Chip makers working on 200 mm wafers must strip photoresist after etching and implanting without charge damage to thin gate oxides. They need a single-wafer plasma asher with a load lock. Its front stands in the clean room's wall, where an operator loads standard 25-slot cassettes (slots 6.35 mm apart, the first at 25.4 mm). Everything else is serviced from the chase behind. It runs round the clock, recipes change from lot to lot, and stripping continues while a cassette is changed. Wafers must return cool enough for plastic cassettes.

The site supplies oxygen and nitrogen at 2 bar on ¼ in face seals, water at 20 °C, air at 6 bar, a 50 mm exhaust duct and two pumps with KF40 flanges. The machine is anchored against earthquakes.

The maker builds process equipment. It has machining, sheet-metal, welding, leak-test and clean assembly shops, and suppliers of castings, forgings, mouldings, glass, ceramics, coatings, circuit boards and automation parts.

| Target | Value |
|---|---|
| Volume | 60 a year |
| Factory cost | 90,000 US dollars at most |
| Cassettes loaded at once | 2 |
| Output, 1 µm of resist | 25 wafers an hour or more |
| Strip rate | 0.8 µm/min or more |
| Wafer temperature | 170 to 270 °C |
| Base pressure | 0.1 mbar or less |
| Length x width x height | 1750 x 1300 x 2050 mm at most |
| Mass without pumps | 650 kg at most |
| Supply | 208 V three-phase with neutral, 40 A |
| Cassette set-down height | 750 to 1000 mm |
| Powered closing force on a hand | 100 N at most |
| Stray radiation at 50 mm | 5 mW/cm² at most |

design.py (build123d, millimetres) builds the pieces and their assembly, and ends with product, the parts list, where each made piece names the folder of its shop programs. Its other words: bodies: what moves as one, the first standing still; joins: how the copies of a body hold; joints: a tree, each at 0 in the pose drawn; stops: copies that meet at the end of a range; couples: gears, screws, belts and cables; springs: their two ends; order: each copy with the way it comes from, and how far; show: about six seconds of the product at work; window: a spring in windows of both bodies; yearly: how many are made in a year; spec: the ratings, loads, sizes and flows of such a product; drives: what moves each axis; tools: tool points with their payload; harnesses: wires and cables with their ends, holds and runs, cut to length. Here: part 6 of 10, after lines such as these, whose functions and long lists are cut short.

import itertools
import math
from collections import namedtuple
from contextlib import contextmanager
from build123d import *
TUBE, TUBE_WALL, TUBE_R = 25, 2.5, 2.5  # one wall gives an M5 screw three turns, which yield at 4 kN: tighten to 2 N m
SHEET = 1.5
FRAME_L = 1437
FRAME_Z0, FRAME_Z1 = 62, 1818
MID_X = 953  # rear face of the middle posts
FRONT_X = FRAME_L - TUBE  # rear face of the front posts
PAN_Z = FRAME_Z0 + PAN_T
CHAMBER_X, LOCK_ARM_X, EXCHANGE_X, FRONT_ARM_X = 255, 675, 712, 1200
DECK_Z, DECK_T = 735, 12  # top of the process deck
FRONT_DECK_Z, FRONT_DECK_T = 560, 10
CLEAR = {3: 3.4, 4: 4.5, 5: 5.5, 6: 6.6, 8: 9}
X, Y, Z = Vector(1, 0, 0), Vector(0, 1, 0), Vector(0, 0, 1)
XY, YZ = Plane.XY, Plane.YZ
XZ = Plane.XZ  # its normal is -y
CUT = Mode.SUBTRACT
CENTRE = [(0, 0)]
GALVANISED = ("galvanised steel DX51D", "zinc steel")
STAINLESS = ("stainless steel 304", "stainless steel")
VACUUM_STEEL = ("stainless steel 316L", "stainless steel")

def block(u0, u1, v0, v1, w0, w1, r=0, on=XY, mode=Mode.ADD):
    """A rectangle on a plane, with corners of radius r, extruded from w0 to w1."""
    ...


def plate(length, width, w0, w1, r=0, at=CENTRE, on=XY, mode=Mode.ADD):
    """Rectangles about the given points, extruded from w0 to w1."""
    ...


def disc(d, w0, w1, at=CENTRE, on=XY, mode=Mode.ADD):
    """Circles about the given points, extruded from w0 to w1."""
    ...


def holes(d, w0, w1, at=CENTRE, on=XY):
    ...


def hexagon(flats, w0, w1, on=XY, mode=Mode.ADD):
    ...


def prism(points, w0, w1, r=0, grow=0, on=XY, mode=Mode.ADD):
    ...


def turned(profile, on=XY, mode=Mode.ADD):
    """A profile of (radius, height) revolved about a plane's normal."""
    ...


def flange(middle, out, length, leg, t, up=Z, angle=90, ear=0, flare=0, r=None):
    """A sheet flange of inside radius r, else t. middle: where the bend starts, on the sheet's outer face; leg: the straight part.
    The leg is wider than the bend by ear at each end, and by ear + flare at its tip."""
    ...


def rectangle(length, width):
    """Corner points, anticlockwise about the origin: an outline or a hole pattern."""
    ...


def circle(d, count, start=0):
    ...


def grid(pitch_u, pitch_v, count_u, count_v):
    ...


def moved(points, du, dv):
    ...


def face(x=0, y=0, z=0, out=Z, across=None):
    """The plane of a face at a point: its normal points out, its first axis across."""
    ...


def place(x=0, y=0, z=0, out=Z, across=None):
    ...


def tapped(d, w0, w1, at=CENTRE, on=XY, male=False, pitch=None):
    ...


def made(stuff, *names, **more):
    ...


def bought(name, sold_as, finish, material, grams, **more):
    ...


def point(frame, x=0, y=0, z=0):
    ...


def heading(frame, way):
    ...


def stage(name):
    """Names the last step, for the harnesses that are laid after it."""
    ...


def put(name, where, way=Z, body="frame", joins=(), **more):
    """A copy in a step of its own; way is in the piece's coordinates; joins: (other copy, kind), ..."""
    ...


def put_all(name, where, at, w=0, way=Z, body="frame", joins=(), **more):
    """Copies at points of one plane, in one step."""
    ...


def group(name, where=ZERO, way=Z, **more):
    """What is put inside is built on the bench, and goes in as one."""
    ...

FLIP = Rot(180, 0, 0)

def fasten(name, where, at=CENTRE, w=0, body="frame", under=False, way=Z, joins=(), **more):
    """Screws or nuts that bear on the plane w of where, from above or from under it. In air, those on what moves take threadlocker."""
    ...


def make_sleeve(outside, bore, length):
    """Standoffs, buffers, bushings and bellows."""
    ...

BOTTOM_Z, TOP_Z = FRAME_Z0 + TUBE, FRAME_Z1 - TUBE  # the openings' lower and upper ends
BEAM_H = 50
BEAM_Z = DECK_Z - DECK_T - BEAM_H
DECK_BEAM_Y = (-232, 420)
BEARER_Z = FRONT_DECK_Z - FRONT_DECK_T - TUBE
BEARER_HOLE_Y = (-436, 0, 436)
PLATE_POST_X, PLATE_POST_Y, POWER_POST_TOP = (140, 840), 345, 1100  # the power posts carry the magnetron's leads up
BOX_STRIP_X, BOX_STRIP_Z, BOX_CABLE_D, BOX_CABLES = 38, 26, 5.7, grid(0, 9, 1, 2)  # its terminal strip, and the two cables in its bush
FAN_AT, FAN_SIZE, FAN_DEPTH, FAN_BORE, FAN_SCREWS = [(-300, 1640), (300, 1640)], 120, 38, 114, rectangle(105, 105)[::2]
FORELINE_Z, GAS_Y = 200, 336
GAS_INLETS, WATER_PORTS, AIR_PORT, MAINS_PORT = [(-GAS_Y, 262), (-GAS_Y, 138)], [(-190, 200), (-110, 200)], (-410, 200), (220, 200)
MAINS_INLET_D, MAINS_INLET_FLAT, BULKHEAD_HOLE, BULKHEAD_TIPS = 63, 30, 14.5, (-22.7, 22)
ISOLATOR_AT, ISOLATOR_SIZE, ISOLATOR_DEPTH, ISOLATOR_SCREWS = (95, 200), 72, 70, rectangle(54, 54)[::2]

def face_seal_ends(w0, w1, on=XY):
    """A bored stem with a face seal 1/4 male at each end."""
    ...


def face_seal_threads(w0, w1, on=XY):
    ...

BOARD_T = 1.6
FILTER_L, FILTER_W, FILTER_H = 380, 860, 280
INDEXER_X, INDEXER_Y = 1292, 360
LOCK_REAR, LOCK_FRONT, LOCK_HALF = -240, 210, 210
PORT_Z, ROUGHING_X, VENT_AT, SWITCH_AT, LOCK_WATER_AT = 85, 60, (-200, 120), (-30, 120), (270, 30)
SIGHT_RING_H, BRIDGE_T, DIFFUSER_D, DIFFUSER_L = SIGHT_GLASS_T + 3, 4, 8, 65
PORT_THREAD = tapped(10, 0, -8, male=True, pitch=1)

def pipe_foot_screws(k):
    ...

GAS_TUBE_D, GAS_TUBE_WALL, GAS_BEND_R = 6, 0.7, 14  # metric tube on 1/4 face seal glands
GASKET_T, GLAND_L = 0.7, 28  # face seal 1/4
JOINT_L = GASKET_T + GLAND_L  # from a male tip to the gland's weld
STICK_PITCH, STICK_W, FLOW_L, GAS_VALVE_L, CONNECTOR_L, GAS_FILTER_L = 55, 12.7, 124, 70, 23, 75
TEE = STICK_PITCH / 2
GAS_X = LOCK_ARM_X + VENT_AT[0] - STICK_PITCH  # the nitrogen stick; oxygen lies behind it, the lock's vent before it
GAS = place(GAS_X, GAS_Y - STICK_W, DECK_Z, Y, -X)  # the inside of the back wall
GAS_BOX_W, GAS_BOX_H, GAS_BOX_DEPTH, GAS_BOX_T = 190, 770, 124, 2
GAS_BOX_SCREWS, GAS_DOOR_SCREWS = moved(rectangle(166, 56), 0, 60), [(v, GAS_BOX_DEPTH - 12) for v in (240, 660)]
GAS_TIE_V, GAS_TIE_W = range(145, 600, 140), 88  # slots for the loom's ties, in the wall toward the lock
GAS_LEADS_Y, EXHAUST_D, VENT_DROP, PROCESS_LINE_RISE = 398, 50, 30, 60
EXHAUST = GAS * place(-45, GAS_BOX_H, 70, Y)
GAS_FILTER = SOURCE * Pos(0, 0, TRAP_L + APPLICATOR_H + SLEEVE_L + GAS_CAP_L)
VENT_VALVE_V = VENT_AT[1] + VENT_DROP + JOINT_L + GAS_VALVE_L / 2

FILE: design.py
LOWER_TEE_V = VENT_VALVE_V + GAS_VALVE_L / 2 + JOINT_L + TEE
FLOW_V = LOWER_TEE_V + TEE + JOINT_L + FLOW_L / 2
STICK_VALVE_V = FLOW_V + FLOW_L / 2 + GASKET_T + GAS_VALVE_L / 2
UPPER_TEE_V = STICK_VALVE_V + GAS_VALVE_L / 2 + JOINT_L + TEE
GAS_VALVE_V = UPPER_TEE_V + TEE + JOINT_L + GAS_VALVE_L / 2
RISER_V, PROCESS_LINE_V = BULKHEAD_TIPS[1] + JOINT_L, GAS_VALVE_V + GAS_VALVE_L / 2 + JOINT_L
INLET_X = SHEET - BULKHEAD_TIPS[0] + JOINT_L
FLOW_SCREWS, GAS_VALVE_SCREWS = [(-34.5, -9), (34.5, 9)], [(-9, -9), (9, 9)]  # MFC foot
FLOW_AXIS = YZ.shift_origin((0, 0, STICK_W))


def stick(k, v):
    """The seat of a unit on the back wall, its x upward; k: 1 oxygen, 0 nitrogen, -1 vent."""
    return Pos(k * STICK_PITCH, v) * Rot(0, 0, 90)


def gas_screws():
    units = [(k, v, spots) for k in (0, 1) for v, spots in ((FLOW_V, FLOW_SCREWS), (STICK_VALVE_V, GAS_VALVE_SCREWS))]
    units += [(0, GAS_VALVE_V, GAS_VALVE_SCREWS), (-1, VENT_VALVE_V, GAS_VALVE_SCREWS)]
    return [tuple(point(stick(k, v), *spot)[:2]) for k, v, spots in units for spot in spots]


def inlet_run(k):
    run, rise = GAS_X - (1 - k) * STICK_PITCH - INLET_X, DECK_Z + BULKHEAD_TIPS[0] - JOINT_L - GAS_INLETS[k][1]
    return [(0, 0), (run, 0), (run, rise)]


def process_run():
    span, drop = math.hypot(GAS_X - CHAMBER_X, GAS_Y), DECK_Z + PROCESS_LINE_V - point(GAS_FILTER, z=GAS_FILTER_L + JOINT_L)[2]
    return [(0, 0), (PROCESS_LINE_RISE, 0), (PROCESS_LINE_RISE, span), (-drop, span)]


# The corners of each tube, in its own plane
GAS_TUBES = {
    "Oxygen inlet": inlet_run(0),
    "Nitrogen inlet": inlet_run(1),
    "Oxygen riser": [(0, 0), (LOWER_TEE_V + TEE - RISER_V, 0)],
    "Nitrogen riser": [(0, 0), (LOWER_TEE_V - TEE - RISER_V, 0)],
    "Gas elbow": [(0, 0), (TEE, 0), (TEE, TEE)],
    "Vent line": [(0, 0), (VENT_DROP, 0), (VENT_DROP, GAS_Y - LOCK_HALF - CONNECTOR_L - JOINT_L)],
    "Process line": process_run(),
}


def gas_tube(name):
    corners = GAS_TUBES[name]
    with BuildPart() as part:
        with BuildLine() as path:
            if corners[2:]:
                FilletPolyline(*corners, radius=GAS_BEND_R)
            else:
                Line(*corners)
        with BuildSketch(YZ):
            Circle(GAS_TUBE_D / 2)
            Circle(GAS_TUBE_D / 2 - GAS_TUBE_WALL, mode=CUT)
        sweep(path=path.line)
    return part.part


def make_oxygen_inlet():
    return gas_tube("Oxygen inlet")


def make_nitrogen_inlet():
    return gas_tube("Nitrogen inlet")


def make_oxygen_riser():
    return gas_tube("Oxygen riser")


def make_nitrogen_riser():
    return gas_tube("Nitrogen riser")


def make_gas_elbow():
    return gas_tube("Gas elbow")


def make_vent_line():
    return gas_tube("Vent line")


def make_process_line():
    return gas_tube("Process line")


def make_gas_box():
    t, half = GAS_BOX_T, GAS_BOX_W / 2
    with BuildPart() as part:
        block(2 * t - half, half - 2 * t, 2 * t, GAS_BOX_H - 2 * t, -t, 0)
        middle = Vector(0, GAS_BOX_H / 2, -t)
        for k in (-1, 1):
            flange(middle + X * k * (half - 2 * t), X * k, GAS_BOX_H - 4 * t, GAS_BOX_DEPTH - t, t, ear=t - 0.3)
            flange(middle + Y * k * (GAS_BOX_H / 2 - 2 * t), Y * k, GAS_BOX_W - 4 * t, GAS_BOX_DEPTH - t, t, ear=t - 0.3)
        holes(CLEAR[4], -t, 0, gas_screws())
        holes(24, -t, 0, [(-STICK_PITCH, VENT_AT[1])])
        holes(BULKHEAD_HOLE, -t, 0, [(0, STICK_W), (STICK_PITCH, STICK_W)], XZ)
        holes(GROMMET_SEAT, -t, 0, [(0, GAS_LEADS_Y - GAS_Y + STICK_W)], XZ)
        holes(CLEAR[5], -t, 0, moved(GAS_BOX_SCREWS, 0, STICK_W), XZ)
        plate(6, 2.5, -half, t - half, 0.5, [spot for v in GAS_TIE_V for spot in moved(grid(0, 12, 1, 2), v, GAS_TIE_W)], YZ, CUT)
        block(-12, 12, GAS_BOX_H - 12, GAS_BOX_H, -t, STICK_W + 12, mode=CUT)  # the process line and its nut pass here
        holes(EXHAUST_D - 2 * SHEET, -t, 0, on=Plane(GAS.inverse() * EXHAUST))
        holes(4, -half, half, GAS_DOOR_SCREWS, YZ)
    return part.part


def make_gas_door():
    """Its inner face lies on z = 0; the exhaust draws air in through the slots."""
    half = GAS_BOX_W / 2 - SHEET
    with BuildPart() as part:
        block(-half, half, 1, GAS_BOX_H, 0, SHEET)
        for out in (X, -X):
            flange(out * half + Vector(0, (GAS_BOX_H + 1) / 2, SHEET), out, GAS_BOX_H - 1, 20, SHEET, -Z)
        plate(120, 6, 0, SHEET, 2.5, moved(grid(0, 16, 1, 4), 0, 70), mode=CUT)
        holes(5, -GAS_BOX_W, GAS_BOX_W, moved(GAS_DOOR_SCREWS, 0, -GAS_BOX_DEPTH - SHEET), YZ)
    return part.part


def make_exhaust_pipe():
    """Ends flush with the roof; the fab's duct plugs into it."""
    return make_sleeve(EXHAUST_D, EXHAUST_D - 2 * SHEET, FRAME_Z1 - DECK_Z - GAS_BOX_H)


def make_gland():
    with BuildPart() as part:
        turned([(2.3, 0.4), (3.25, 0.4), (3.75, 0), (4.1, 0), (4.6, 0.4), (5.7, 0.4), (5.7, 3), (6.325, 3), (6.325, 4.8), (4.45, 4.8), (4.45, 9),
                (GAS_TUBE_D / 2, 9), (GAS_TUBE_D / 2, GLAND_L), (2.3, GLAND_L)])
    return part.part


def make_gland_nut():
    """z = 0 is the gland's bead."""
    with BuildPart() as part:
        hexagon(19.05, -12.7, 7.9)
        holes(14.29, -12.7, 4.8)
        holes(9.1, 4.8, 7.9)
    return part.part


def make_weld_tee():
    """Its run lies along y, its branch along x."""
    with BuildPart() as part:
        plate(11, 11, -5.5, 5.5)
        for d, mode in ((GAS_TUBE_D, Mode.ADD), (4.6, CUT)):
            disc(d, -TEE, TEE, on=XZ, mode=mode)
        disc(GAS_TUBE_D, 5.5, TEE, on=YZ)
        holes(4.5, 0, TEE, on=YZ)
    return part.part


def gas_connector(length, body=0):
    """M10x1 to face seal 1/4 male; body: the diameter of a housing between them."""
    with BuildPart() as part:
        face_seal_ends(0, length)
        hexagon(17, 0, 7)
        disc(10, -8, 0)
        if body:
            disc(body, 7, length - 16)
        holes(4.6, -8, length)
    return part.part


def make_vent_diffuser():
    """Its orifice passes 38 slm at 2 bar and fills the lock in 35 s; the nitrogen leaves the porous finger at under 1 m/s."""
    with BuildPart() as part:
        add(gas_connector(CONNECTOR_L))
        disc(DIFFUSER_D, -DIFFUSER_L, -8)
        holes(1.2, -10, -8)
        holes(5, 1.5 - DIFFUSER_L, -10)
    return part.part


def make_gas_filter():
    return gas_connector(GAS_FILTER_L, 25)


def make_flow_controller():
    with BuildPart() as part:
        plate(78, 28, 0, 25)
        plate(76, 26, 25, 105, 2)
        face_seal_ends(-FLOW_L / 2, FLOW_L / 2, FLOW_AXIS)
        holes(4, 0, 8, FLOW_SCREWS)
    return part.part


def make_gas_valve():
    with BuildPart() as part:
        plate(28, 28, 0, 26)
        turned([(0, 26), (11, 26), (11, 38), (18, 38), (18, 84), (15, 88), (0, 88)])
        face_seal_ends(-GAS_VALVE_L / 2, GAS_VALVE_L / 2, FLOW_AXIS)
        holes(4, 0, 8, GAS_VALVE_SCREWS)
    return part.part


def make_stick_valve():
    """Shuts off one gas; its inlet's nut screws on the flow controller's outlet."""
    bead = -GAS_VALVE_L / 2
    with BuildPart() as part:
        add(make_gas_valve())
        hexagon(19.05, bead - 12.7, bead + 7.9, FLOW_AXIS)
        holes(14.29, bead - 12.7, bead, on=FLOW_AXIS)
        holes(4.6, bead, 0, on=FLOW_AXIS)
    return part.part


made(STAINLESS, "Gas box", "Gas door", "Exhaust pipe")
made(VACUUM_STEEL, *GAS_TUBES)
WETTED = ("stainless steel", "stainless steel 316L")
FLOW_THREADS = tapped(4, 0, 8, FLOW_SCREWS) + face_seal_threads(-FLOW_L / 2, FLOW_L / 2, FLOW_AXIS)
bought("Oxygen controller", "mass flow controller, oxygen 4 slm, face seal 1/4, 15 V 3 W", *WETTED, 850, threads=FLOW_THREADS)
bought("Nitrogen controller", "mass flow controller, nitrogen 0.5 slm, face seal 1/4, 15 V 3 W", *WETTED, 850, threads=FLOW_THREADS)
bought("Gas valve", "diaphragm valve, air to open, face seal 1/4", *WETTED, 300,
       threads=tapped(4, 0, 8, GAS_VALVE_SCREWS) + face_seal_threads(-GAS_VALVE_L / 2, GAS_VALVE_L / 2, FLOW_AXIS))
bought("Stick valve", "diaphragm valve, air to open, face seal 1/4 female to male", *WETTED, 320,
       threads=tapped(4, 0, 8, GAS_VALVE_SCREWS) + face_seal_threads(-GAS_VALVE_L / 2, GAS_VALVE_L / 2, FLOW_AXIS)[1:]
       + tapped(14.29, -GAS_VALVE_L / 2 - 12.7, -GAS_VALVE_L / 2, on=FLOW_AXIS, pitch=1.411))
bought("Gland", "face seal 1/4 gland with weld end for 6 mm tube", *WETTED, 8)
bought("Gland nut", "face seal 1/4 female nut", *WETTED, 26, threads=tapped(14.29, -12.7, 0, pitch=1.411))
bought("Gland gasket", "face seal 1/4 gasket 11.9 x 5.6 x 0.7", *WETTED, 0.5)
bought("Weld tee", "butt-weld tee for 6 mm tube", *WETTED, 15)
bought("Vent diffuser", "filter diffuser 0.003 um with 1.2 orifice, face seal 1/4 male to M10x1 with O-ring seal", *WETTED, 45, threads=PORT_THREAD + face_seal_threads(0, CONNECTOR_L)[1:])
bought("Gas filter", "inline gas filter 0.003 um, face seal 1/4 male to M10x1 with O-ring seal", *WETTED, 110, threads=PORT_THREAD + face_seal_threads(0, GAS_FILTER_L)[1:])
bought("Floor bush", "snap-in cable bush for a 28 hole in 2 mm sheet", "black rubber", "TPE", 2)


def fit_gland(tube, end):
    """The nut goes on first, then the gland is orbital-welded; end: the tube's end face."""
    bead = end * Pos(0, 0, GLAND_L) * FLIP
    put("Gland nut", bead, -Z, travel=40)
    put("Gland", bead, -Z, joins=[(tube, "weld")], travel=45)
    put("Gland gasket", bead * Pos(0, 0, -GASKET_T), -Z, travel=30)


def fit_gas_tube(name, where, ends=(0, 1), joins=()):
    """A tube with glands on the ends named: 0 its start, 1 its far end."""
    tube = put(name, where, joins=joins)
    before, last = (Vector(*corner) for corner in GAS_TUBES[name][-2:])
    for k in ends:
        fit_gland(tube, where * (place(*last, (last - before).normalized(), Z) if k else place(out=-X)))


def fit_gas_box():
    def axis(k, v, way=Y, out=Z):
        return GAS * place(k * STICK_PITCH, v, STICK_W, out, way)

    def fit_tee(v, glands):
        tee = put("Weld tee", axis(0, v, branch := X if v == UPPER_TEE_V else -X))
        fit_gas_tube("Gas elbow", axis(branch.X / 2, v, branch, Z * -branch.X), [1], [(tee, "weld")])
        for k in glands:
            fit_gland(tee, axis(0, v + k * TEE, X, Y * k))
        return tee

    floor = Pos(GAS_X, GAS_Y, DECK_Z)
    from_the_door = {"path": [[0, 0, 15], [0, 400, 0]]}
    with group("gas box", path=[[0, 15, 0], [0, 0, 900]]):
        box = put("Gas box", GAS)
        put("Exhaust pipe", EXHAUST, joins=[(box, "weld")])
        put("Floor bush", Pos(GAS_X, GAS_LEADS_Y, DECK_Z + GAS_BOX_T), joins=[(box, "snap")], **from_the_door)
        put_all("Gas bulkhead", floor, [(-STICK_PITCH, 0), (0, 0)], way=-Z)
        put_all("Gas bulkhead nut", floor, [(-STICK_PITCH, 0), (0, 0)], GAS_BOX_T, travel=40)
        with group("vent line", way=Y):
            fit_gas_tube("Vent line", axis(-1, VENT_AT[1] + VENT_DROP, -Y, X))
        put("Gas valve", GAS * stick(-1, VENT_VALVE_V), **from_the_door)
        with group("oxygen riser", **from_the_door):
            fit_gas_tube("Oxygen riser", axis(1, RISER_V))
        with group("nitrogen riser", **from_the_door):
            fit_gas_tube("Nitrogen riser", axis(0, RISER_V), [0], [(fit_tee(LOWER_TEE_V, [1]), "weld")])
        for k, name in enumerate(("Nitrogen controller", "Oxygen controller")):
            with group(name.lower(), **from_the_door):
                put(name, GAS * stick(k, FLOW_V))
                put("Gland gasket", axis(k, FLOW_V + FLOW_L / 2, X, Y))
                put("Stick valve", GAS * stick(k, STICK_VALVE_V), X)
        with group("mixing tee", **from_the_door):
            fit_tee(UPPER_TEE_V, [-1, 1])
        put("Gas valve", GAS * stick(0, GAS_VALVE_V), **from_the_door)
        fasten("Button screw M4x8", GAS, gas_screws(), -GAS_BOX_T, under=True)
    fasten("Button screw M5x10", floor, GAS_BOX_SCREWS, GAS_BOX_T)
    with group("process line"):
        fit_gas_tube("Process line", place(GAS_X, GAS_Y, DECK_Z + PROCESS_LINE_V, Z.cross(Vector(CHAMBER_X - GAS_X, -GAS_Y)).normalized(), Z))


def fit_gas_door():
    put("Gas door", GAS * Pos(0, 0, GAS_BOX_DEPTH + SHEET), path=[[0, 25, 0], [0, 0, 135], [0, 600, 0]])
    for k in (-1, 1):
        fasten("Button screw M4x8", GAS * place(out=X), GAS_DOOR_SCREWS, k * (GAS_BOX_W / 2 + SHEET), under=k < 0)


def fit_gas_inlets():
    for name, (_, z) in zip(("Nitrogen inlet", "Oxygen inlet"), GAS_INLETS[::-1]):
        with group(name.lower(), path=[[16, 0, 0], [0, 0, 1900]]):
            fit_gas_tube(name, place(INLET_X, GAS_Y, z, -Y))


# ================================================================ electrics; on both plates v is the height over the floor
GEAR_PLATE_X, GEAR_PLATE_L, GEAR_PLATE_T, GEAR_PLATE_Z, POWER_TOP, CONTROL_TOP = 520, 800, 2, 115, 780, 605
GEAR_Y = PLATE_POST_Y + TUBE + GEAR_PLATE_T
POWER, CONTROL = place(GEAR_PLATE_X, -GEAR_Y, 0, -Y), place(GEAR_PLATE_X, GEAR_Y, 0, Y, -X)
RAIL_L, RAIL_U, RAIL_V, RAIL_SCREWS = 660, -20, (640, 430), grid(600, 0, 2, 1)  # top-hat rail 35 x 7.5
LOW_ROW_V, BOARD_ROW_V, POLE_PITCH, STATIONS, WINDOW_STATION = 200, 440, 17, 15, 0
# On the rails: sold as, width, height, depth, grams, places
RAIL_GEAR = {
    "Mains terminals": ("mains supply terminal block, 6 poles and an earth bar, 208 V and 120 V, 65 A", 90, 70, 76, 320, [(-304, RAIL_V[0])]),
    "Main breaker": ("lockable isolating circuit breaker, 3 poles, 208 V 40 A", 70, 100, 78, 750, [(-222, RAIL_V[0])]),
    "Contactor": ("contactor, 3 poles, 208 V 40 A, coil 24 V, with mirror contacts", 55, 90, 100, 850, [(u, RAIL_V[0]) for u in (-157, 186, -99)]),
    "Lamp breaker": ("circuit breaker, 2 poles, 208 V 32 A", 36, 85, 72, 240, [(-51 + 38 * k, RAIL_V[0]) for k in range(2)]),
    "Branch breaker": ("circuit breaker, 2 poles, 208 V 20 A", 36, 85, 72, 240, [(25 + 38 * k, RAIL_V[0]) for k in range(2)]),
    "Control breaker": ("circuit breaker, 2 poles, 208 V 6 A", 36, 85, 72, 240, [(101 + 38 * k, RAIL_V[0]) for k in range(2)]),
    "Safety relay": ("emergency stop relay 24 V 3 W", 45, 100, 105, 300, [(238, RAIL_V[0])]),
    "Guard relay": ("guard monitoring relay 24 V 3 W, three contacts of 8 A, with feedback input", 22.5, 100, 105, 190, [(u, RAIL_V[0]) for u in (297, 273)]),
    "Main supply": ("power supply 208 V to 24 V 480 W", 85, 120, 105, 1500, [(-306, RAIL_V[1])]),
    "Logic supply": ("power supply 208 V to 5 V and +-15 V, 100 W", 60, 120, 100, 800, [(-228, RAIL_V[1])]),
    "Logic controller": ("programmable logic controller 24 V 15 W, 48 inputs and outputs", 200, 90, 80, 900, [(-95, RAIL_V[1])]),
    "Fuse block": ("fuse terminal block with one feed, 24 V, three fuses of 4 A and eleven of 2 A", 90, 70, 76, 260, [(52, RAIL_V[1])]),
    "Signal terminals": ("terminal block, 40 poles, 300 V 20 A", 210, 50, 45, 400, [(204, RAIL_V[1])]),
}
RAIL_FINISHES = {"Contactor": "dark grey plastic", "Safety relay": "#e8c020 plastic", "Guard relay": "#e8c020 plastic", "Main supply": "#51677f plastic", "Logic supply": "#51677f plastic", "Logic controller": "#5b5f66 plastic"}
# Screwed on by their feet: sold as, length, width, height, grams, finish, places
POWER_GEAR = {
    "Lamp relay": ("solid-state relay 240 V 40 A with current monitor, on a heat sink", 54, 100, 95, 520, "black anodised aluminium", [(-290 + 85 * k, LOW_ROW_V) for k in range(3)]),
    "Lamp fuses": ("fused distribution block, three feeds 120 V 32 A, seven ways with neutral, fuses 12 A", 150, 70, 60, 420, "light grey plastic", [(-10, LOW_ROW_V)]),
    "Pressure controller": ("throttle valve pressure controller 24 V 20 W", 210, 110, 88, 2100, "grey paint", [(175, LOW_ROW_V)]),
}
CONTROL_GEAR = {
    "Stepper drive": ("two-axis stepper drive 24 V 3 A", 56, 110, 85, 480, "black anodised aluminium", [(-250 + 85 * k, LOW_ROW_V) for k in range(3)]),
    "Air manifold": ("pilot solenoid valve manifold 24 V 6 W, eight 5/3 closed-centre and seven 3/2 valves, with lock-out valve, filter regulator, pressure switch "
                     "and a 3 bar regulator plate for the window", 324, 70, 60, 2400, "aluminium", [(150, LOW_ROW_V)]),
}
HV_GEAR = {
    "Plate transformer": ("leakage transformer 208 V to 2300 V, 2 kVA", 170, 150, 170, 19000, "blackened steel", [(-80, -50)]),
    "Filament transformer": ("filament transformer 208 V to 3.3 V, 40 VA, with primary fuse and high-voltage insulation", 80, 70, 85, 1800, "blackened steel", [(-90, 115)]),
    "Doubler": ("voltage doubler: capacitor 1.2 uF 2500 V with bleeder, diode 15 kV", 90, 150, 120, 1100, "aluminium", [(100, -50)]),
}
CAGE = Pos(410, -20, PAN_Z)
CAGE_L, CAGE_W, CAGE_H, DIODE_H = 400, 380, 220, 80
CAGE_SCREWS, GROMMET_SEAT, GROMMET_DROP = rectangle(320, CAGE_W + 20), 28, 50
CAGE_BUSHES = {"mains": -79, "high voltage": -140}  # both in the rear wall
CAGE_FAN = place(-80, -CAGE_W / 2, -100, -Y)  # in the side, under an unbroken roof
TRAY_L, TRAY_W, TRAY_H, LEAK_SENSOR_H = CAGE_L + 30, CAGE_W, 30, 12  # the drip tray holds 4.5 litres
TRAY_SENSOR_AT, PAN_SENSOR_AT = (120, -120), (150, 20)
BOARD_L, BOARD_W, BOARD_SCREWS, BOARD_LIFT = 120, 160, rectangle(110, 150), 10 - GEAR_PLATE_T
BOARDS = {name: (-236 + 132 * k, BOARD_ROW_V) for k, name in enumerate(("Arm board", "Controller board", "Lock board", "Interlock board", "Failure board"))}
BOARD_POSTS = [spot for at in BOARDS.values() for spot in moved(BOARD_SCREWS, *at)]
# Side-entry sockets along each board's upper and lower edge
SOCKETS = {
    "Arm board": ({"left": -32, "right": -2, "bus in": 22, "bus out": 38}, {"drive 1": -30, "drive 2": 0, "drive 3": 30}),
    "Controller board": ({"bus": -36, "display": -12, "logic": 12, "supply": 36}, {"screen": -36, "oxygen": -12, "nitrogen": 12, "status": 36}),
    "Lock board": ({"switches": -16, "bus in": 30}, {"bay": -36, "lock": -9, "valves": 22}),
    "Interlock board": ({**{f"cover {k + 1}": -46 + 9 * k for k in range(7)}, "cage": 17, "water": 26, "cut-out": 35, "supply": 45},
                        {"fan 1": -45, "fan 2": -36, "fan 3": -27, "fan 4": -18, "air": -7, "vacuum": 2, "failure": 11, "guards": 21, "coils": 32, "enable": 43}),
    "Failure board": ({"lamps 1": -36, "lamps 2": -14, "lamps 3": 8, "detector": 34}, {"contact": -24, "plasma": -4, "status": 24}),
}
POST_TIE_Z = (370, 620)  # the power plate is notched where ties go round its rear post
SENSOR_BOX_L, SENSOR_BOX_H, SENSOR_BOX_SCREWS, SENSOR_PORTS = 150, 28, grid(138, 0, 2, 1), grid(18, 16, 6, 2)


def feet(gear, u=0, v=0):
    """Four screws, or two on the middle line of a narrow unit."""
    return moved(grid(gear[1] - 16, gear[2] + 14, 2 if gear[1] > 160 else 1, 2), u, v)


def all_feet(table):
    return [spot for gear in table.values() for at in gear[-1] for spot in feet(gear, *at)]


def pan_screws():
    x, y, _ = point(CAGE)
    return [(5, moved(all_feet(HV_GEAR) + CAGE_SCREWS, x, y) + pipe_foot_screws(0) + pipe_foot_screws(1))]


def gear_screw_heights(top):
    low, high = GEAR_PLATE_Z + 25, top - 25
    return (low, (low + high) / 2, high) if high - low > 500 else (low, high)

def gear_screws(where, top):
    return [((x - GEAR_PLATE_X) * heading(where, X)[0], z) for x in PLATE_POST_X for z in gear_screw_heights(top)]


def gear_plate(where, top, ducts):
    """Folded along its upper and lower edge, as far as the upright duct."""
    t, short = GEAR_PLATE_T, DUCT + 12
    block(-GEAR_PLATE_L / 2, GEAR_PLATE_L / 2, GEAR_PLATE_Z + 2 * t, top - 2 * t, -t, 0)
    for out, v in ((Y, top - 2 * t), (-Y, GEAR_PLATE_Z + 2 * t)):
        flange((-short / 2 * heading(where, X)[0], v, -t), out, GEAR_PLATE_L - short, 12, t)
    holes(6, -t, 0, gear_screws(where, top))
    for name in ducts:
        holes(4, -t, 0, duct_screws(name), Plane(where.inverse() * DUCTS[name]["floor"]))


def make_power_plate():
    with BuildPart() as part:
        gear_plate(POWER, POWER_TOP, POWER_DUCTS)
        plate(76, 32, -GEAR_PLATE_T, 0, 4, [(-GEAR_PLATE_L / 2, z) for z in POST_TIE_Z], mode=CUT)
        plate(DUCT + 40, DUCT + 30, -GEAR_PLATE_T, 0, 5, [(DUCT_X - GEAR_PLATE_X + 18, CROSS_DUCT_Z)], mode=CUT)
        holes(4, -GEAR_PLATE_T, 0, all_feet(POWER_GEAR) + [spot for v in RAIL_V for spot in moved(RAIL_SCREWS, RAIL_U, v)])
    return part.part


def make_control_plate():
    with BuildPart() as part:
        gear_plate(CONTROL, CONTROL_TOP, CONTROL_DUCTS)
        holes(4, -GEAR_PLATE_T, 0, all_feet(CONTROL_GEAR))
        holes(4.2, -GEAR_PLATE_T, 0, BOARD_POSTS)
    return part.part


def make_rail():
    half = [(13.5, 0), (13.5, 6.5), (17.5, 6.5), (17.5, 7.5), (12.5, 7.5), (12.5, 1)]
    with BuildPart() as part:
        prism(half + [(-y, z) for y, z in half[::-1]], -RAIL_L / 2, RAIL_L / 2, on=YZ)
        holes(CLEAR[4], 0, 1, RAIL_SCREWS)
    return part.part


def poles(width):
    return [u for u, _ in grid(POLE_PITCH, 0, int(width / 18), 1)]


def make_rail_gear(name):
    _, width, height, depth = RAIL_GEAR[name][:4]
    half = [(17.55, 7.5), (17.55, 6.5), (16.9, 6.5), (17.55, 3), (height / 2, 3), (height / 2, 0.7 * depth), (height / 4, 0.7 * depth), (height / 4, depth)]
    with BuildPart() as part:
        prism(half + [(-y, z) for y, z in half[::-1]], -width / 2, width / 2, on=YZ)
        holes(6, 0.7 * depth - 6, depth, [(u, k * 0.375 * height) for u in poles(width) for k in (-1, 1)])  # terminal screws
        if "breaker" in name:
            prism([(-4, depth), (8, depth), (12, depth + 10), (6, depth + 12)], 4 - width / 2, width / 2 - 4, on=YZ)  # toggle
    return part.part


def make_footed_gear(name):
    gear = {**POWER_GEAR, **CONTROL_GEAR, **HV_GEAR}[name]
    _, length, width, height = gear[:4]
    with BuildPart() as part:
        plate(length, width + 28, 0, 3, 3)
        if "transformer" in name:
            plate(length, 0.55 * width, 3, height)
            for low, high in ((0.2, 0.46), (0.52, 0.82)):  # primary and secondary, with the shunts between them
                plate(0.62 * length, width, low * height, high * height, 0.12 * width)
        elif name == "Doubler":
            plate(length, width - 40, 3, height, length / 2 - 1, [(0, -20)])  # the capacitor's can
            plate(30, 24, 3, DIODE_H, 4, [(0, width / 2 - 12)])
            block(-4, 4, 0, width / 2 - 12, 59, 61)
        elif name == "Air manifold":
            plate(length, width, 3, 0.8 * height, 2)
            plate(15, 0.8 * width, 0.8 * height, height, 1, [(u, 0) for u in poles(length)[:STATIONS]])  # solenoid valves
            disc(13, height, height + 18, [(poles(length)[WINDOW_STATION], 0)])  # the window's regulator
        elif length < 60:
            plate(length, width, 3, 0.6 * height, 2)
            plate(2, width, 0.6 * height, height, 0, grid(8, 0, length // 8, 1))  # cooling fins
        else:
            plate(length, width, 3, height, 6)
        holes(5.5, 0, 3, feet(gear))
    return part.part


def make_cage():
    """Covers the high voltage; its roof is z = 0."""
    t = SHEET
    with BuildPart() as part:
        plate(CAGE_L - 4 * t, CAGE_W - 4 * t, -t, 0)
        for out in (X, -X):
            flange(out * (CAGE_L / 2 - 2 * t), out, CAGE_W - 4 * t, CAGE_H - 2 * t - 1, t, -Z, ear=1.2)
        for out in (Y, -Y):
            flange(out * (CAGE_W / 2 - 2 * t), out, CAGE_L - 4 * t, CAGE_H - 4 * t, t, -Z)
            flange(out * (CAGE_W / 2 - t) + Z * (2 * t - CAGE_H), -Z, CAGE_L - 4 * t, 18, t, out)
        holes(6.5, -CAGE_H, t - CAGE_H, CAGE_SCREWS)
        plate(90, 10, -t, 0, 4, grid(0, 14, 1, 7), Plane(CAGE_FAN), CUT)
        holes(CLEAR[4], -t, 0, FAN_SCREWS, Plane(CAGE_FAN))
        holes(GROMMET_SEAT, -CAGE_L, 0, [(y, -GROMMET_DROP) for y in CAGE_BUSHES.values()], YZ)
        plate(90, 10, -CAGE_L, CAGE_L, 4, moved(grid(110, 22, 3, 4), 0, 70 - CAGE_H), YZ, CUT)
    return part.part


def make_drip_tray():
    """Lies on the cage, under the water lines, and overhangs it at both ends. Its corners are welded tight and drawn without their beads"""
    t = SHEET
    with BuildPart() as part:
        plate(TRAY_L - 4 * t, TRAY_W - 4 * t, 0, t)
        for out, size, span in ((X, TRAY_L, TRAY_W), (-X, TRAY_L, TRAY_W), (Y, TRAY_W, TRAY_L), (-Y, TRAY_W, TRAY_L)):
            flange(out * (size / 2 - 2 * t), out, span - 4 * t, TRAY_H - 2 * t, t, ear=t - 0.3)
    return part.part


def make_leak_sensor():
    with BuildPart() as part:
        turned([(0, 0), (13, 0), (13, LEAK_SENSOR_H - 3), (10, LEAK_SENSOR_H), (0, LEAK_SENSOR_H)])
    return part.part


def make_cable_bush(seat=GROMMET_SEAT, wall=SHEET):
    r = seat / 2 - 0.05
    with BuildPart() as part:
        turned([(r - 1.2, 2), (r + 2.5, 2), (r + 2.5, 0), (r, 0), (r, -wall), (r + 0.6, -wall), (r - 0.3, -8), (r - 1.2, -8)])
    return part.part


def make_box_bush():
    with BuildPart() as part:
        add(make_cable_bush(22))
        disc(20, -8, 2)
        holes(BOX_CABLE_D, -8, 2, BOX_CABLES)
    return part.part


def make_sensor_box():
    with BuildPart() as part:
        plate(SENSOR_BOX_L, 36, 0, 4, 4)
        plate(SENSOR_BOX_L - 24, 36, 4, SENSOR_BOX_H - 8, 4)
        disc(10, SENSOR_BOX_H - 8, SENSOR_BOX_H, SENSOR_PORTS)
        holes(CLEAR[4], 0, 4, SENSOR_BOX_SCREWS)
    return part.part


def make_board():
    with BuildPart() as part:
        plate(BOARD_L, BOARD_W, 0, BOARD_T, 2)
        holes(3.2, 0, BOARD_T, BOARD_SCREWS)
    return part.part


make_arm_board = make_controller_board = make_lock_board = make_interlock_board = make_failure_board = make_board

made(GALVANISED, "Power plate", "Control plate", "Cage")
made(STAINLESS, "Drip tray")
made(("FR4", "green plastic"), *BOARDS)
bought("Cable bush", "snap-in cable bush for a 28 hole", "black rubber", "TPE", 2)
bought("Box bush", "snap-in strain relief bush for a 22 hole, for two cables of 5.5 to 6", "black rubber", "TPE", 2)
bought("Leak sensor", "self-adhesive optical leak sensor, output opens when wet, 24 V 0.5 A", "white plastic", "PVC", 20)
bought("Sensor box", "passive sensor distribution box, twelve M8 sockets, 24 V 2 A", "#e0b020 plastic", "PBT-GF30", 140)
bought("Rail", "top-hat rail 35 x 7.5 x 660", "zinc steel", "steel", 220)
for gear_name, rail_gear in RAIL_GEAR.items():
    bought(gear_name, rail_gear[0], RAIL_FINISHES.get(gear_name, "light grey plastic"), "PA6 V0", rail_gear[4])
for gear_name, footed_gear in {**POWER_GEAR, **CONTROL_GEAR, **HV_GEAR}.items():
    bought(gear_name, footed_gear[0], footed_gear[5], "steel" if "transformer" in gear_name else "PA6 V0" if "plastic" in footed_gear[5] else "aluminium", footed_gear[4])


def fit_sensor_box(where, **more):
    put("Sensor box", where, **more)
    fasten("Button screw M4x12", where, SENSOR_BOX_SCREWS, 4, **more)


def fit_footed(table, where, screw):
    for name, gear in table.items():
        put_all(name, where, gear[-1])
    fasten(screw, where, all_feet(table), 3)


def fit_high_voltage():
    fit_footed(HV_GEAR, CAGE, "Button screw M5x10")
    stage("transformers")
    put("Leak sensor", Pos(*PAN_SENSOR_AT, PAN_Z), joins=[("Floor pan-1", "glue")])
    roof = CAGE * Pos(0, 0, CAGE_H)
    with group("cage", path=[[0, 0, 200], [0, -800, 0]]):
        cage = put("Cage", roof)
        put("Fan", roof * CAGE_FAN)
        fasten("Button screw M4x12", roof * CAGE_FAN, FAN_SCREWS, -SHEET, under=True)
        tray = put("Drip tray", roof, joins=[(cage, "glue")])  # bonded, so that no screw pierces it
        put("Leak sensor", roof * Pos(*TRAY_SENSOR_AT, SHEET), joins=[(tray, "glue")])
        for y in CAGE_BUSHES.values():
            put("Cable bush", roof * place(-CAGE_L / 2, y, -GROMMET_DROP, -X), joins=[(cage, "snap")])
    fasten("Button screw M5x10", CAGE, CAGE_SCREWS, SHEET, path=[[0, 0, 320], [0, -900, 0]])


def fit_gear_plates():
    fit_ducts("Cross", "Deck", "Left", "Right", "Rear", travel=70)
    fit_ducts("Beam", "Post", travel=20)
    fit_ducts("Bay", path=[[0, 0, -70], [400, 0, 0]])
    fit_ducts("Roof", path=[[0, 0, -60], [0, -300, 0]])
    with group("power plate", POWER):
        put("Power plate", POWER)
        rails = dict(zip(RAIL_V, put_all("Rail", POWER, [(RAIL_U, v) for v in RAIL_V])))
        fasten("Button screw M4x8", POWER, [spot for v in RAIL_V for spot in moved(RAIL_SCREWS, RAIL_U, v)], 1)
        for name, gear in RAIL_GEAR.items():
            put_all(name, POWER, gear[-1], joins=[(rails[gear[-1][0][1]], "snap")])
        fit_footed(POWER_GEAR, POWER, "Button screw M4x8")
        fit_ducts(*POWER_DUCTS)
        stage("power plate")
    fasten("Button screw M5x10", POWER, gear_screws(POWER, POWER_TOP))
    with group("control plate", CONTROL):
        sheet = put("Control plate", CONTROL)
        fasten("Standoff M3x10", CONTROL, BOARD_POSTS, -GEAR_PLATE_T, way=-Z, joins=[(sheet, "press")])
        for name, at in BOARDS.items():
            put(name, CONTROL * Pos(*at, BOARD_LIFT))
        fasten("Button screw M3x6", CONTROL, BOARD_POSTS, BOARD_LIFT + BOARD_T)
        fit_footed(CONTROL_GEAR, CONTROL, "Button screw M4x8")
        fit_ducts(*CONTROL_DUCTS)
        stage("control plate")
    fasten("Button screw M5x10", CONTROL, gear_screws(CONTROL, CONTROL_TOP))


# ================================================================ wiring ducts
DUCT, DUCT_WALL, DUCT_RIM, FINGER_W, FINGER_PITCH, DUCT_LID_T = 60, 2, 6, 10, 20, 1.5
SMALL_DUCT_WALL, SMALL_DUCT_RIM, FINGER_GAP = 1.2, 3, 2  # in a duct without a lid the fingers curl over the cables, and leave this gap
DUCT_X, DUCT_Y = 885, GEAR_Y + DUCT / 2  # the upright ducts at the plates' front ends
CROSS_DUCT_Z, FRONT_DUCT_Y, FRONT_DUCT_Z = BEAM_Z - DUCT / 2, INDEXER_Y + 62, BEARER_Z - DUCT / 2
ROW_DUCT_X, ROW_DUCT_SCREW_X, FRONT_DUCT_X = (170, 830), (280, 730), (FRAME_L - 502, FRAME_L - 2)
POWER_ROWS, CONTROL_ROWS = {"Upper power": 740, "Middle power": 540, "Lower power": 320}, {"Upper control": 568, "Lower control": 312}
POWER_DUCTS, CONTROL_DUCTS = ["Power", *POWER_ROWS], ["Control", *CONTROL_ROWS]
PLATE_DUCTS, DUCTS = POWER_DUCTS + CONTROL_DUCTS, {}
GLUED_DUCTS, SMALL_DUCT_ENDS, SLIM_DUCT_ENDS = {"Small duct": (25, 25), "Slim duct": (18, 15)}, (-330, 330), (0, 760)
REAR_DUCT_X, REAR_DUCT_Y, BEAM_DUCT_X, BEAM_DUCT_Z = TUBE + DUCT / 2, BEARER_HOLE_Y[0], 14.5, BEAM_Z - TUBE / 2
BAY_DUCT_X, BAY_DUCT_Z, POST_DUCT_X, POST_DUCT_Y, ROOF_DUCT_Y, ROOF_DUCT_Z, PANEL_DUCT_Z = 1385, 537.5, FRAME_L + 7.5, 496.5, -488, TOP_Z - 7.5, 1545


def duct_lid(name):
    """Ducts of one length take the same lid."""
    return ("Row" if DUCTS[name]["lid"] == ROW_DUCT_X else name) + " duct lid"


def duct(name, floor, ends, link, screws=(), lid=None, glued=None):
    """floor: its underside, x along it; ends, screws and the lid's ends are measured along that; link: the next duct, and the corners on the way there;
    glued: which of the self-adhesive ducts it is, and to what it sticks."""
    piece, carrier = glued or (f"{name} duct", None)
    (width, depth), length = (size := GLUED_DUCTS.get(piece, (DUCT, DUCT))), ends[1] - ends[0]
    box = zip(point(floor, ends[0], -width / 2), point(floor, ends[1], width / 2, depth))
    DUCTS[name] = {"floor": floor, "ends": ends, "link": link, "screws": screws, "lid": lid, "size": size, "piece": piece, "carrier": carrier, "box": [sorted(pair) for pair in box],
                   "middle": Vector(point(floor, sum(ends) / 2, 0, depth / 2)), "axis": Vector(heading(floor, X))}
    kind = "slotted wiring duct" if lid else "flexible-finger duct with adhesive foam tape" if glued else "flexible-finger duct"
    bought(piece, f"{kind} {width} x {depth}, {length:g} long", "#8d9296 plastic", "PVC", round(0.003 * (width + depth) * length))
    if lid:
        bought(duct_lid(name), f"snap-on lid for wiring duct 60, {lid[1] - lid[0]:g} long", "#8d9296 plastic", "PVC", round(0.15 * (lid[1] - lid[0])))


def bay_link(side):
    return ("Left" if side < 0 else "Right", *((BAY_DUCT_X, side * y, z) for y, z in ((352, BAY_DUCT_Z), (385, FRONT_DUCT_Z + 8), (FRONT_DUCT_Y, FRONT_DUCT_Z))))


CROSS_Y = -476  # its lengths are measured from here, so that it takes a row's lid
duct("Cross", place(DUCT_X, CROSS_Y, BEAM_Z, -Z, Y), (110, 910), None, [y - CROSS_Y for y in DECK_BEAM_Y], ROW_DUCT_X)
duct("Power", place(DUCT_X, -GEAR_Y, 0, -Y, Z), (290, 770), ("Cross", (DUCT_X, -DUCT_Y, CROSS_DUCT_Z)), (380, 700), (290, 770))
duct("Control", place(DUCT_X, GEAR_Y, 0, Y, Z), (280, 600), ("Cross", (DUCT_X, DUCT_Y, CROSS_DUCT_Z)), (360, 530), (280, 600))
for upright, rows, hand in (("Power", POWER_ROWS, -1), ("Control", CONTROL_ROWS, 1)):
    for row, row_z in rows.items():
        duct(row, place(0, hand * GEAR_Y, row_z, Y * hand), ROW_DUCT_X, (upright, (DUCT_X, hand * DUCT_Y, row_z)), ROW_DUCT_SCREW_X, ROW_DUCT_X)
    jog = [(x, hand * y, FRONT_DUCT_Z) for x, y in ((MID_X + 10, FRONT_DUCT_Y), (DUCT_X, DUCT_Y))]
    duct("Left" if hand < 0 else "Right", place(0, hand * FRONT_DUCT_Y, BEARER_Z, -Z), FRONT_DUCT_X, (upright, *jog), (MID_X + TUBE / 2, FRONT_X + TUBE / 2))
duct("Deck", place(0, DECK_BEAM_Y[0], BEAM_Z, -Z), ROW_DUCT_X, ("Cross", (DUCT_X, DECK_BEAM_Y[0], CROSS_DUCT_Z)), ROW_DUCT_SCREW_X, ROW_DUCT_X)
duct("Rear", place(TUBE, REAR_DUCT_Y, 0, X, Z), (BEAM_Z, BEAM_Z + 1140), ("Beam", (REAR_DUCT_X, REAR_DUCT_Y, 630), (BEAM_DUCT_X + 10, -395, 625), (BEAM_DUCT_X, -362, BEAM_DUCT_Z)),
     (BEAM_Z + BEAM_H / 2, TOP_Z + TUBE / 2))
duct("Beam", place(BEAM_DUCT_X, -10, BEAM_Z, -Z, Y), SMALL_DUCT_ENDS, ("Upper control", (BEAM_DUCT_X, 355, BEAM_DUCT_Z), (110, DUCT_Y, CONTROL_ROWS["Upper control"])),
     glued=("Small duct", "Cross beam-1"))
duct("Bay", place(BAY_DUCT_X, 0, FRONT_DECK_Z - FRONT_DECK_T, -Z, Y), SMALL_DUCT_ENDS, bay_link(1), glued=("Small duct", "Front deck-1"))
# The fascia's cables come round the front post below the window slider's lowest place
duct("Post", place(FRAME_L, POST_DUCT_Y, 400, X, Z), SLIM_DUCT_ENDS, ("Right", (POST_DUCT_X, POST_DUCT_Y, 285), (POST_DUCT_X, 460, 270), (1405, FRONT_DUCT_Y, 285), (1405, FRONT_DUCT_Y, FRONT_DUCT_Z)),
     glued=("Slim duct", "Front post-2"))
duct("Roof", place(155, ROOF_DUCT_Y, TOP_Z, -Z), SLIM_DUCT_ENDS, ("Rear", (138, ROOF_DUCT_Y, ROOF_DUCT_Z), (105, REAR_DUCT_Y, 1760), (REAR_DUCT_X, REAR_DUCT_Y, 1760)),
     glued=("Slim duct", "Top rail-1"))
duct("Panel", place(SHEET, 20, PANEL_DUCT_Z, X), SMALL_DUCT_ENDS, None, glued=("Small duct", "Upper rear panel-1"))


def duct_screws(name):
    return [(u, 0) for u in DUCTS[name]["screws"]]


def duct_fingers(name):
    """The fingers of both walls, less those that are broken off where a bundle leaves."""
    local, (start, end), (width, depth) = DUCTS[name]["floor"].inverse(), DUCTS[name]["ends"], DUCTS[name]["size"]
    fingers = {(u + FINGER_PITCH / 2, side) for u in range(start, end, FINGER_PITCH) for side in (-1, 1)}
    for corners, r in BUNDLES:
        for a, b in itertools.pairwise(point(local, *corner) for corner in corners):
            for u, v, w in along([a, b], 2):
                in_wall = abs(b[1] - a[1]) > 3 and abs(abs(v) - width / 2) < min(r + 1, width / 4) and 0 < w < depth
                in_tips = abs(b[2] - a[2]) > 3 and abs(w - depth) < min(r + 1, depth / 4) and abs(v) < width / 2 and not DUCTS[name]["lid"]
                if in_wall or in_tips:
                    fingers -= {(at, side) for at, side in fingers if abs(at - u) < r + FINGER_W / 2 and side * v > -r}
    return fingers


def make_duct(name):
    ends, (width, depth) = DUCTS[name]["ends"], DUCTS[name]["size"]
    half, (wall, rim) = width / 2, (DUCT_WALL, DUCT_RIM) if width == DUCT else (SMALL_DUCT_WALL, SMALL_DUCT_RIM)
    if DUCTS[name]["lid"]:
        top = depth - DUCT_LID_T
        tip = [(half, top - 3), (half + 0.6, top - 3), (half, top), (half - wall, top)]
    else:
        tip = [(half, depth - 2 * wall), (half - 2 * wall, depth), (FINGER_GAP / 2, depth), (FINGER_GAP / 2, depth - wall), (half - 2.4 * wall, depth - wall), (half - wall, depth - 2.4 * wall)]
    side = [(half, 0), *tip, (half - wall, wall)]
    fingers = set.intersection(*(duct_fingers(other) for other in DUCTS if DUCTS[other]["piece"] == DUCTS[name]["piece"]))
    with BuildPart() as part:
        block(*ends, -width, width, 0, rim)
        plate(FINGER_W, half + 1, rim, depth, 0, [(u, k * (half / 2 + 1)) for u, k in sorted(fingers)])
        prism(side + [(-v, w) for v, w in side[::-1]], *ends, on=YZ, mode=Mode.INTERSECT)
        if DUCTS[name]["screws"]:
            holes(CLEAR[4 if name in PLATE_DUCTS else 5], 0, wall, duct_screws(name))
        if DUCTS[name]["screws"] and not DUCTS[name]["lid"]:  # ways for the screws
            holes(14, rim, depth, duct_screws(name))
        if name == "Power":  # the cross duct comes in from behind
            plate(DUCT + 20, DUCT - 8, 0, wall, 4, [(CROSS_DUCT_Z, 0)], mode=CUT)
    return part.part


def make_duct_lid(name):
    half, top = DUCT / 2, DUCT - DUCT_LID_T
    side = [(half + 0.7, top), (half + 0.7, top - 3), (half + 0.1, top - 3), (half + 0.7, top - 6), (half + 1.8, top - 6), (half + 1.8, DUCT)]
    with BuildPart() as part:
        prism(side + [(-v, w) for v, w in side[::-1]], *DUCTS[name]["lid"], on=YZ)
    return part.part


def fit_ducts(*names, **more):
    for name in names:
        floor, carrier = DUCTS[name]["floor"], DUCTS[name]["carrier"]
        DUCTS[name]["copy"] = put(DUCTS[name]["piece"], floor, joins=[(carrier, "glue")] if carrier else (), **more)
        if not carrier:
            fasten("Button screw M4x8" if name in PLATE_DUCTS else "Button screw M5x10", floor, duct_screws(name), DUCT_WALL)


def fit_duct_lids():
    for name in DUCTS:
        if DUCTS[name]["lid"]:
            way = {"path": [[0, 0, -190], [170, 0, 0], [0, -900, 0]]} if name == "Cross" else {"travel": 70}  # round the upright ducts
            put(duct_lid(name), DUCTS[name]["floor"], joins=[(DUCTS[name]["copy"], "snap")], **way)


# ================================================================ sockets and terminals of the bought units
# on: the face that carries it, with the pins' row across; pins: their places on that face; bore: of a clamp's mouth, or None where the unit's own shape has the socket
Port = namedtuple("Port", "by on pins bore")
PORTS = {}
# How far a socket's mouth stands out of its unit, and the plug or terminal out of that mouth
STANDS = {"M8": (7, 30), "M12": (9, 40), "D-sub": (6, 34), "pluggable": (0, 10), "Micro-Fit": (0, 8), "JST": (0, 2.5),
          "ferrule": (0, 5), "screw": (0, 2), "spade": (0, 12), "ring": (0, 0), "lead": (0, 0), "fitting": (6, 0)}
HEADERS = {"pluggable 3.81": (3.81, 7), "pluggable 5.08": (5.08, 8.5), "Micro-Fit": (3, 7), "JST PH": (2, 4.5), "JST XH": (2.5, 5.7)}  # pitch, height
TERMINAL_PITCH, AIR_TUBE_D = 5.2, 4


def port(pieces, name, by, on, pins=None, bore=2.5):
    for piece in pieces.split(", "):
        PORTS.setdefault(piece, {})[name] = Port(by, on, pins, bore)


def row_of(names, pitch, v=0, u=0):
    return dict(zip(names.split(), moved(grid(pitch, 0, len(names.split()), 1), u, v)))


def gear_face(piece, up, u=0, w=0):
    """The upper (up 1) or lower (-1) face of a unit on a plate."""
    return face(u, up * {**RAIL_GEAR, **POWER_GEAR, **CONTROL_GEAR}[piece][2] / 2, w, Y * up)


def clamps(pieces, upper, lower, pitch, w, bore=2.5, u=0):
    """A row of clamps in the upper and in the lower face, w over the plate; each takes one wire."""
    for piece in pieces.split(", "):
        for up, names in ((1, upper), (-1, lower)):
            if names:
                port(piece, names, "ferrule", gear_face(piece, up), row_of(names, pitch, -up * w, u), bore)


def with_sockets(name, piece):
    with BuildPart() as part:
        add(piece)
        for by, on, pins, bore in (one for one in PORTS[name].values() if one.bore):
            family, ways, at = by.split()[0], by.split()[-1], list(pins.values()) if pins else CENTRE
            out = STANDS[family][0]
            if family in ("M8", "M12"):
                d = int(family[1:]) - 0.2
                disc(d, -1, out, on=on)
                holes(d - 2.5, out - 2.5, out, on=on)
            elif family == "D-sub":
                length = 4.4 + 1.39 * int(ways)
                plate(length, 8, -1, out, 2.5, on=on)
                plate(length - 1.2, 6.8, 1, out, 2, on=on, mode=CUT)
                disc(4.5, -1, out, grid(length + 8, 0, 2, 1), on)  # jack posts
            elif family == "fitting":
                disc(9, -1, out, at, on)
                holes(AIR_TUBE_D if bore < AIR_TUBE_D else bore, 0, out, at, on)
            elif family == "spade":
                plate(float(ways), 0.8, -1, 7, 0, at, on)
            elif family in ("ferrule", "screw"):
                holes(bore, -6, 0, at, on)
            elif family != "lead":
                pitch, height = HEADERS[by.rpartition(" ")[0]]
                plate(pitch * int(ways.rpartition("x")[2]) + 1.5, height, -5, 0, on=on, mode=CUT)
    return part.part


# Mains gear. Names that end in b are a pole's second clamp
clamps("Mains terminals", "L1 L2 L3 N", "T1 T2 T3 TN", 13, 22, 8, -18)
clamps("Mains terminals", "Nb", "", 13, 40, 8, 1.5)
clamps("Mains terminals", "U1 U2", "W1 W2", 8, 40, 3.5, -16)  # the filter unit's
clamps("Mains terminals", "PE", "", 13, 22, 8, 27)
for tier in range(3):  # the earth bar, which also clamps on the rail
    clamps("Mains terminals", "", " ".join(f"E{3 * tier + k}" for k in (1, 2, 3)), 11, 15 + 14 * tier, 7, 27)
clamps("Main breaker, Contactor", "1 3 5", "2 4 6", POLE_PITCH, 18, 8)
clamps("Main breaker, Contactor", "1b 3b 5b", "2b 4b 6b", POLE_PITCH, 31, 8)
clamps("Contactor", "A1 21 31", "A2 22 32", POLE_PITCH, 46)
clamps("Lamp breaker, Branch breaker, Control breaker", "1 3", "2 4", POLE_PITCH, 20, 7)
clamps("Lamp breaker, Branch breaker, Control breaker", "1b 3b", "2b 4b", POLE_PITCH, 36, 7)
clamps("Lamp relay", "1 2", "", 28, 18, 7)
clamps("Lamp relay", "A1 A2", "", TERMINAL_PITCH, 42, u=-16)
clamps("Lamp relay", "S1 S2", "", TERMINAL_PITCH, 42, u=16)  # the current transformer
clamps("Lamp fuses", "L1 N1 L2 N2 L3 N3", "", FINGER_PITCH, 14, 7, -10)
clamps("Lamp fuses", "1N 2N 3N 4N 5N 6N 7N", "", FINGER_PITCH, 28, 4)
clamps("Lamp fuses", "1L 2L 3L 4L 5L 6L 7L", "", FINGER_PITCH, 40, 4)
clamps("Main supply", "L N PE", "P1 P2 M1 M2", 8, 30, 4.5)
clamps("Logic supply", "L N PE", "P15 N15 COM P5", 6, 24, 3.5)
clamps("Logic supply", "", "P15b N15b COMb M5", 6, 38, 3.5)
# 24 V gear
clamps("Safety relay, Guard relay", "A1 13 23 33", "A2 14 24 34", 5, 26)
clamps("Safety relay", "S11 S12 S21 S22", "S33 S34", 5, 42)
clamps("Guard relay", "S11 S12 S22", "Y1 Y2", 5, 42)  # clamps that take no wire keep their maker's links
clamps("Fuse block", " ".join(str(k + 1) for k in range(14)), "IN", 6.2, 30, 4.5)
for upper, lower, tier in (("a", "c", 13), ("b", "d", 25)):  # four clamps to a pole
    clamps("Signal terminals", *(" ".join(f"{k + 1}{letter}" for k in range(40)) for letter in (upper, lower)), TERMINAL_PITCH, tier, 3.5)
clamps("Logic controller", "", "Q1 M1 Q2 M2 Q3 M3", TERMINAL_PITCH, 30, u=-75)
clamps("Logic controller", "L M V1 C Q0 V2 I0", "V3 I1 M4 V4 I2 M5 V5 M6 AI AG I3 TX1 RX1 SG1 TX2 RX2 SG2 T1P T1N T2P T2N", TERMINAL_PITCH, 30, u=40)
port("Pressure controller", "supply", "pluggable 3.81 5", gear_face("Pressure controller", 1, -65, 30))
port("Pressure controller", "relay", "pluggable 3.81 2", gear_face("Pressure controller", 1, -25, 30))
for port_name, port_ways, port_v in (("host", 9, 32), ("gauge", 15, 0), ("valve", 9, -32)):
    port("Pressure controller", port_name, f"D-sub {port_ways}", face(POWER_GEAR["Pressure controller"][1] / 2, port_v, 34, X, Z))
for port_name, port_by, *port_at in (("signal", "JST PH 6", -14, 13), ("encoder", "JST XH 6", 14, 13),
                                     ("A", "pluggable 3.81 5", -14, 26), ("B", "pluggable 3.81 5", 14, 26), ("supply", "pluggable 5.08 2", 0, 43)):
    port("Stepper drive", port_name, port_by, gear_face("Stepper drive", 1, *port_at))
for port_name, port_by, *port_at in (("bay", "Micro-Fit 2x4", 126, 13), ("lock", "Micro-Fit 2x5", 126, 26), ("valves", "Micro-Fit 2x6", 126, 39),
                                     ("supply", "pluggable 3.81 4", 148, 16), ("switch", "M8 3", 144, 36)):
    port("Air manifold", port_name, port_by, gear_face("Air manifold", 1, *port_at))
# The manifold's stations and their tubes; a lift's third has line pressure for its rod lock, and so has the jet that cools the plasma tube
AIR_STATIONS = {"window": 2, "left": 2, "right": 2, "exchange": 3, "cooling": 3, "chamber": 3, "inner": 2, "outer": 2,
                **dict.fromkeys(("roughing", "isolation", "vent", "gas", "soft start", "nitrogen", "oxygen", "jet"), 1)}
for (port_name, tubes), port_u in zip(AIR_STATIONS.items(), poles(CONTROL_GEAR["Air manifold"][1])):
    for letter, (port_w, _) in row_of(" ".join("ABP"[:tubes]), 12, u=28).items():
        port("Air manifold", f"{port_name} {letter}", "fitting", gear_face("Air manifold", 1, port_u, port_w))
port("Air manifold", "inlet", "fitting", face(CONTROL_GEAR["Air manifold"][1] / 2, 0, -AIR_PORT[0] - GEAR_Y, X), bore=8)
# Service panel, roof box and high voltage
port("Mains inlet", "pins", "ferrule", face(z=-40, out=-Z), dict(zip(("L1", "L2", "L3", "N", "PE"), circle(34, 5))), 8)
port("Isolator", "line", "ferrule", face(z=-ISOLATOR_DEPTH, out=-Z, across=Y), row_of("1 3 5 N", 15), 8)
port("Isolator", "load", "ferrule", face(0, ISOLATOR_SIZE / 2, 20 - ISOLATOR_DEPTH, Y), row_of("2 4 6 N", 15), 8)
port("Earth lug", "barrel", "ring M8", face(28, 0, 4.5, X), bore=None)
for port_name, port_v in (("in", -12), ("out", 12)):
    port("Junction box", port_name, "ferrule", face(BOX_STRIP_X, port_v, BOX_STRIP_Z, -X), row_of("L1 L2 PE", 7))
port("Filter unit", "mains", "M12 power 3", face(-60, -380, FILTER_H - 30))
port("Plate transformer", "primary", "spade 6.3", face(-40, -10, HV_GEAR["Plate transformer"][3], across=Y), row_of("1 2 E Eb", 13))
port("Plate transformer", "secondary", "spade 6.3", face(60, -10, HV_GEAR["Plate transformer"][3], across=Y), row_of("HV E", 40))
port("Filament transformer", "primary", "spade 6.3", face(-25, 0, HV_GEAR["Filament transformer"][3], across=Y), row_of("1 2 E", 12))
port("Filament transformer", "secondary", "spade 6.3", face(25, 0, HV_GEAR["Filament transformer"][3], across=Y), row_of("F FA FAb", 12))
port("Doubler", "capacitor", "spade 6.3", face(0, -20, HV_GEAR["Doubler"][3], across=Y), row_of("1 2", 30))
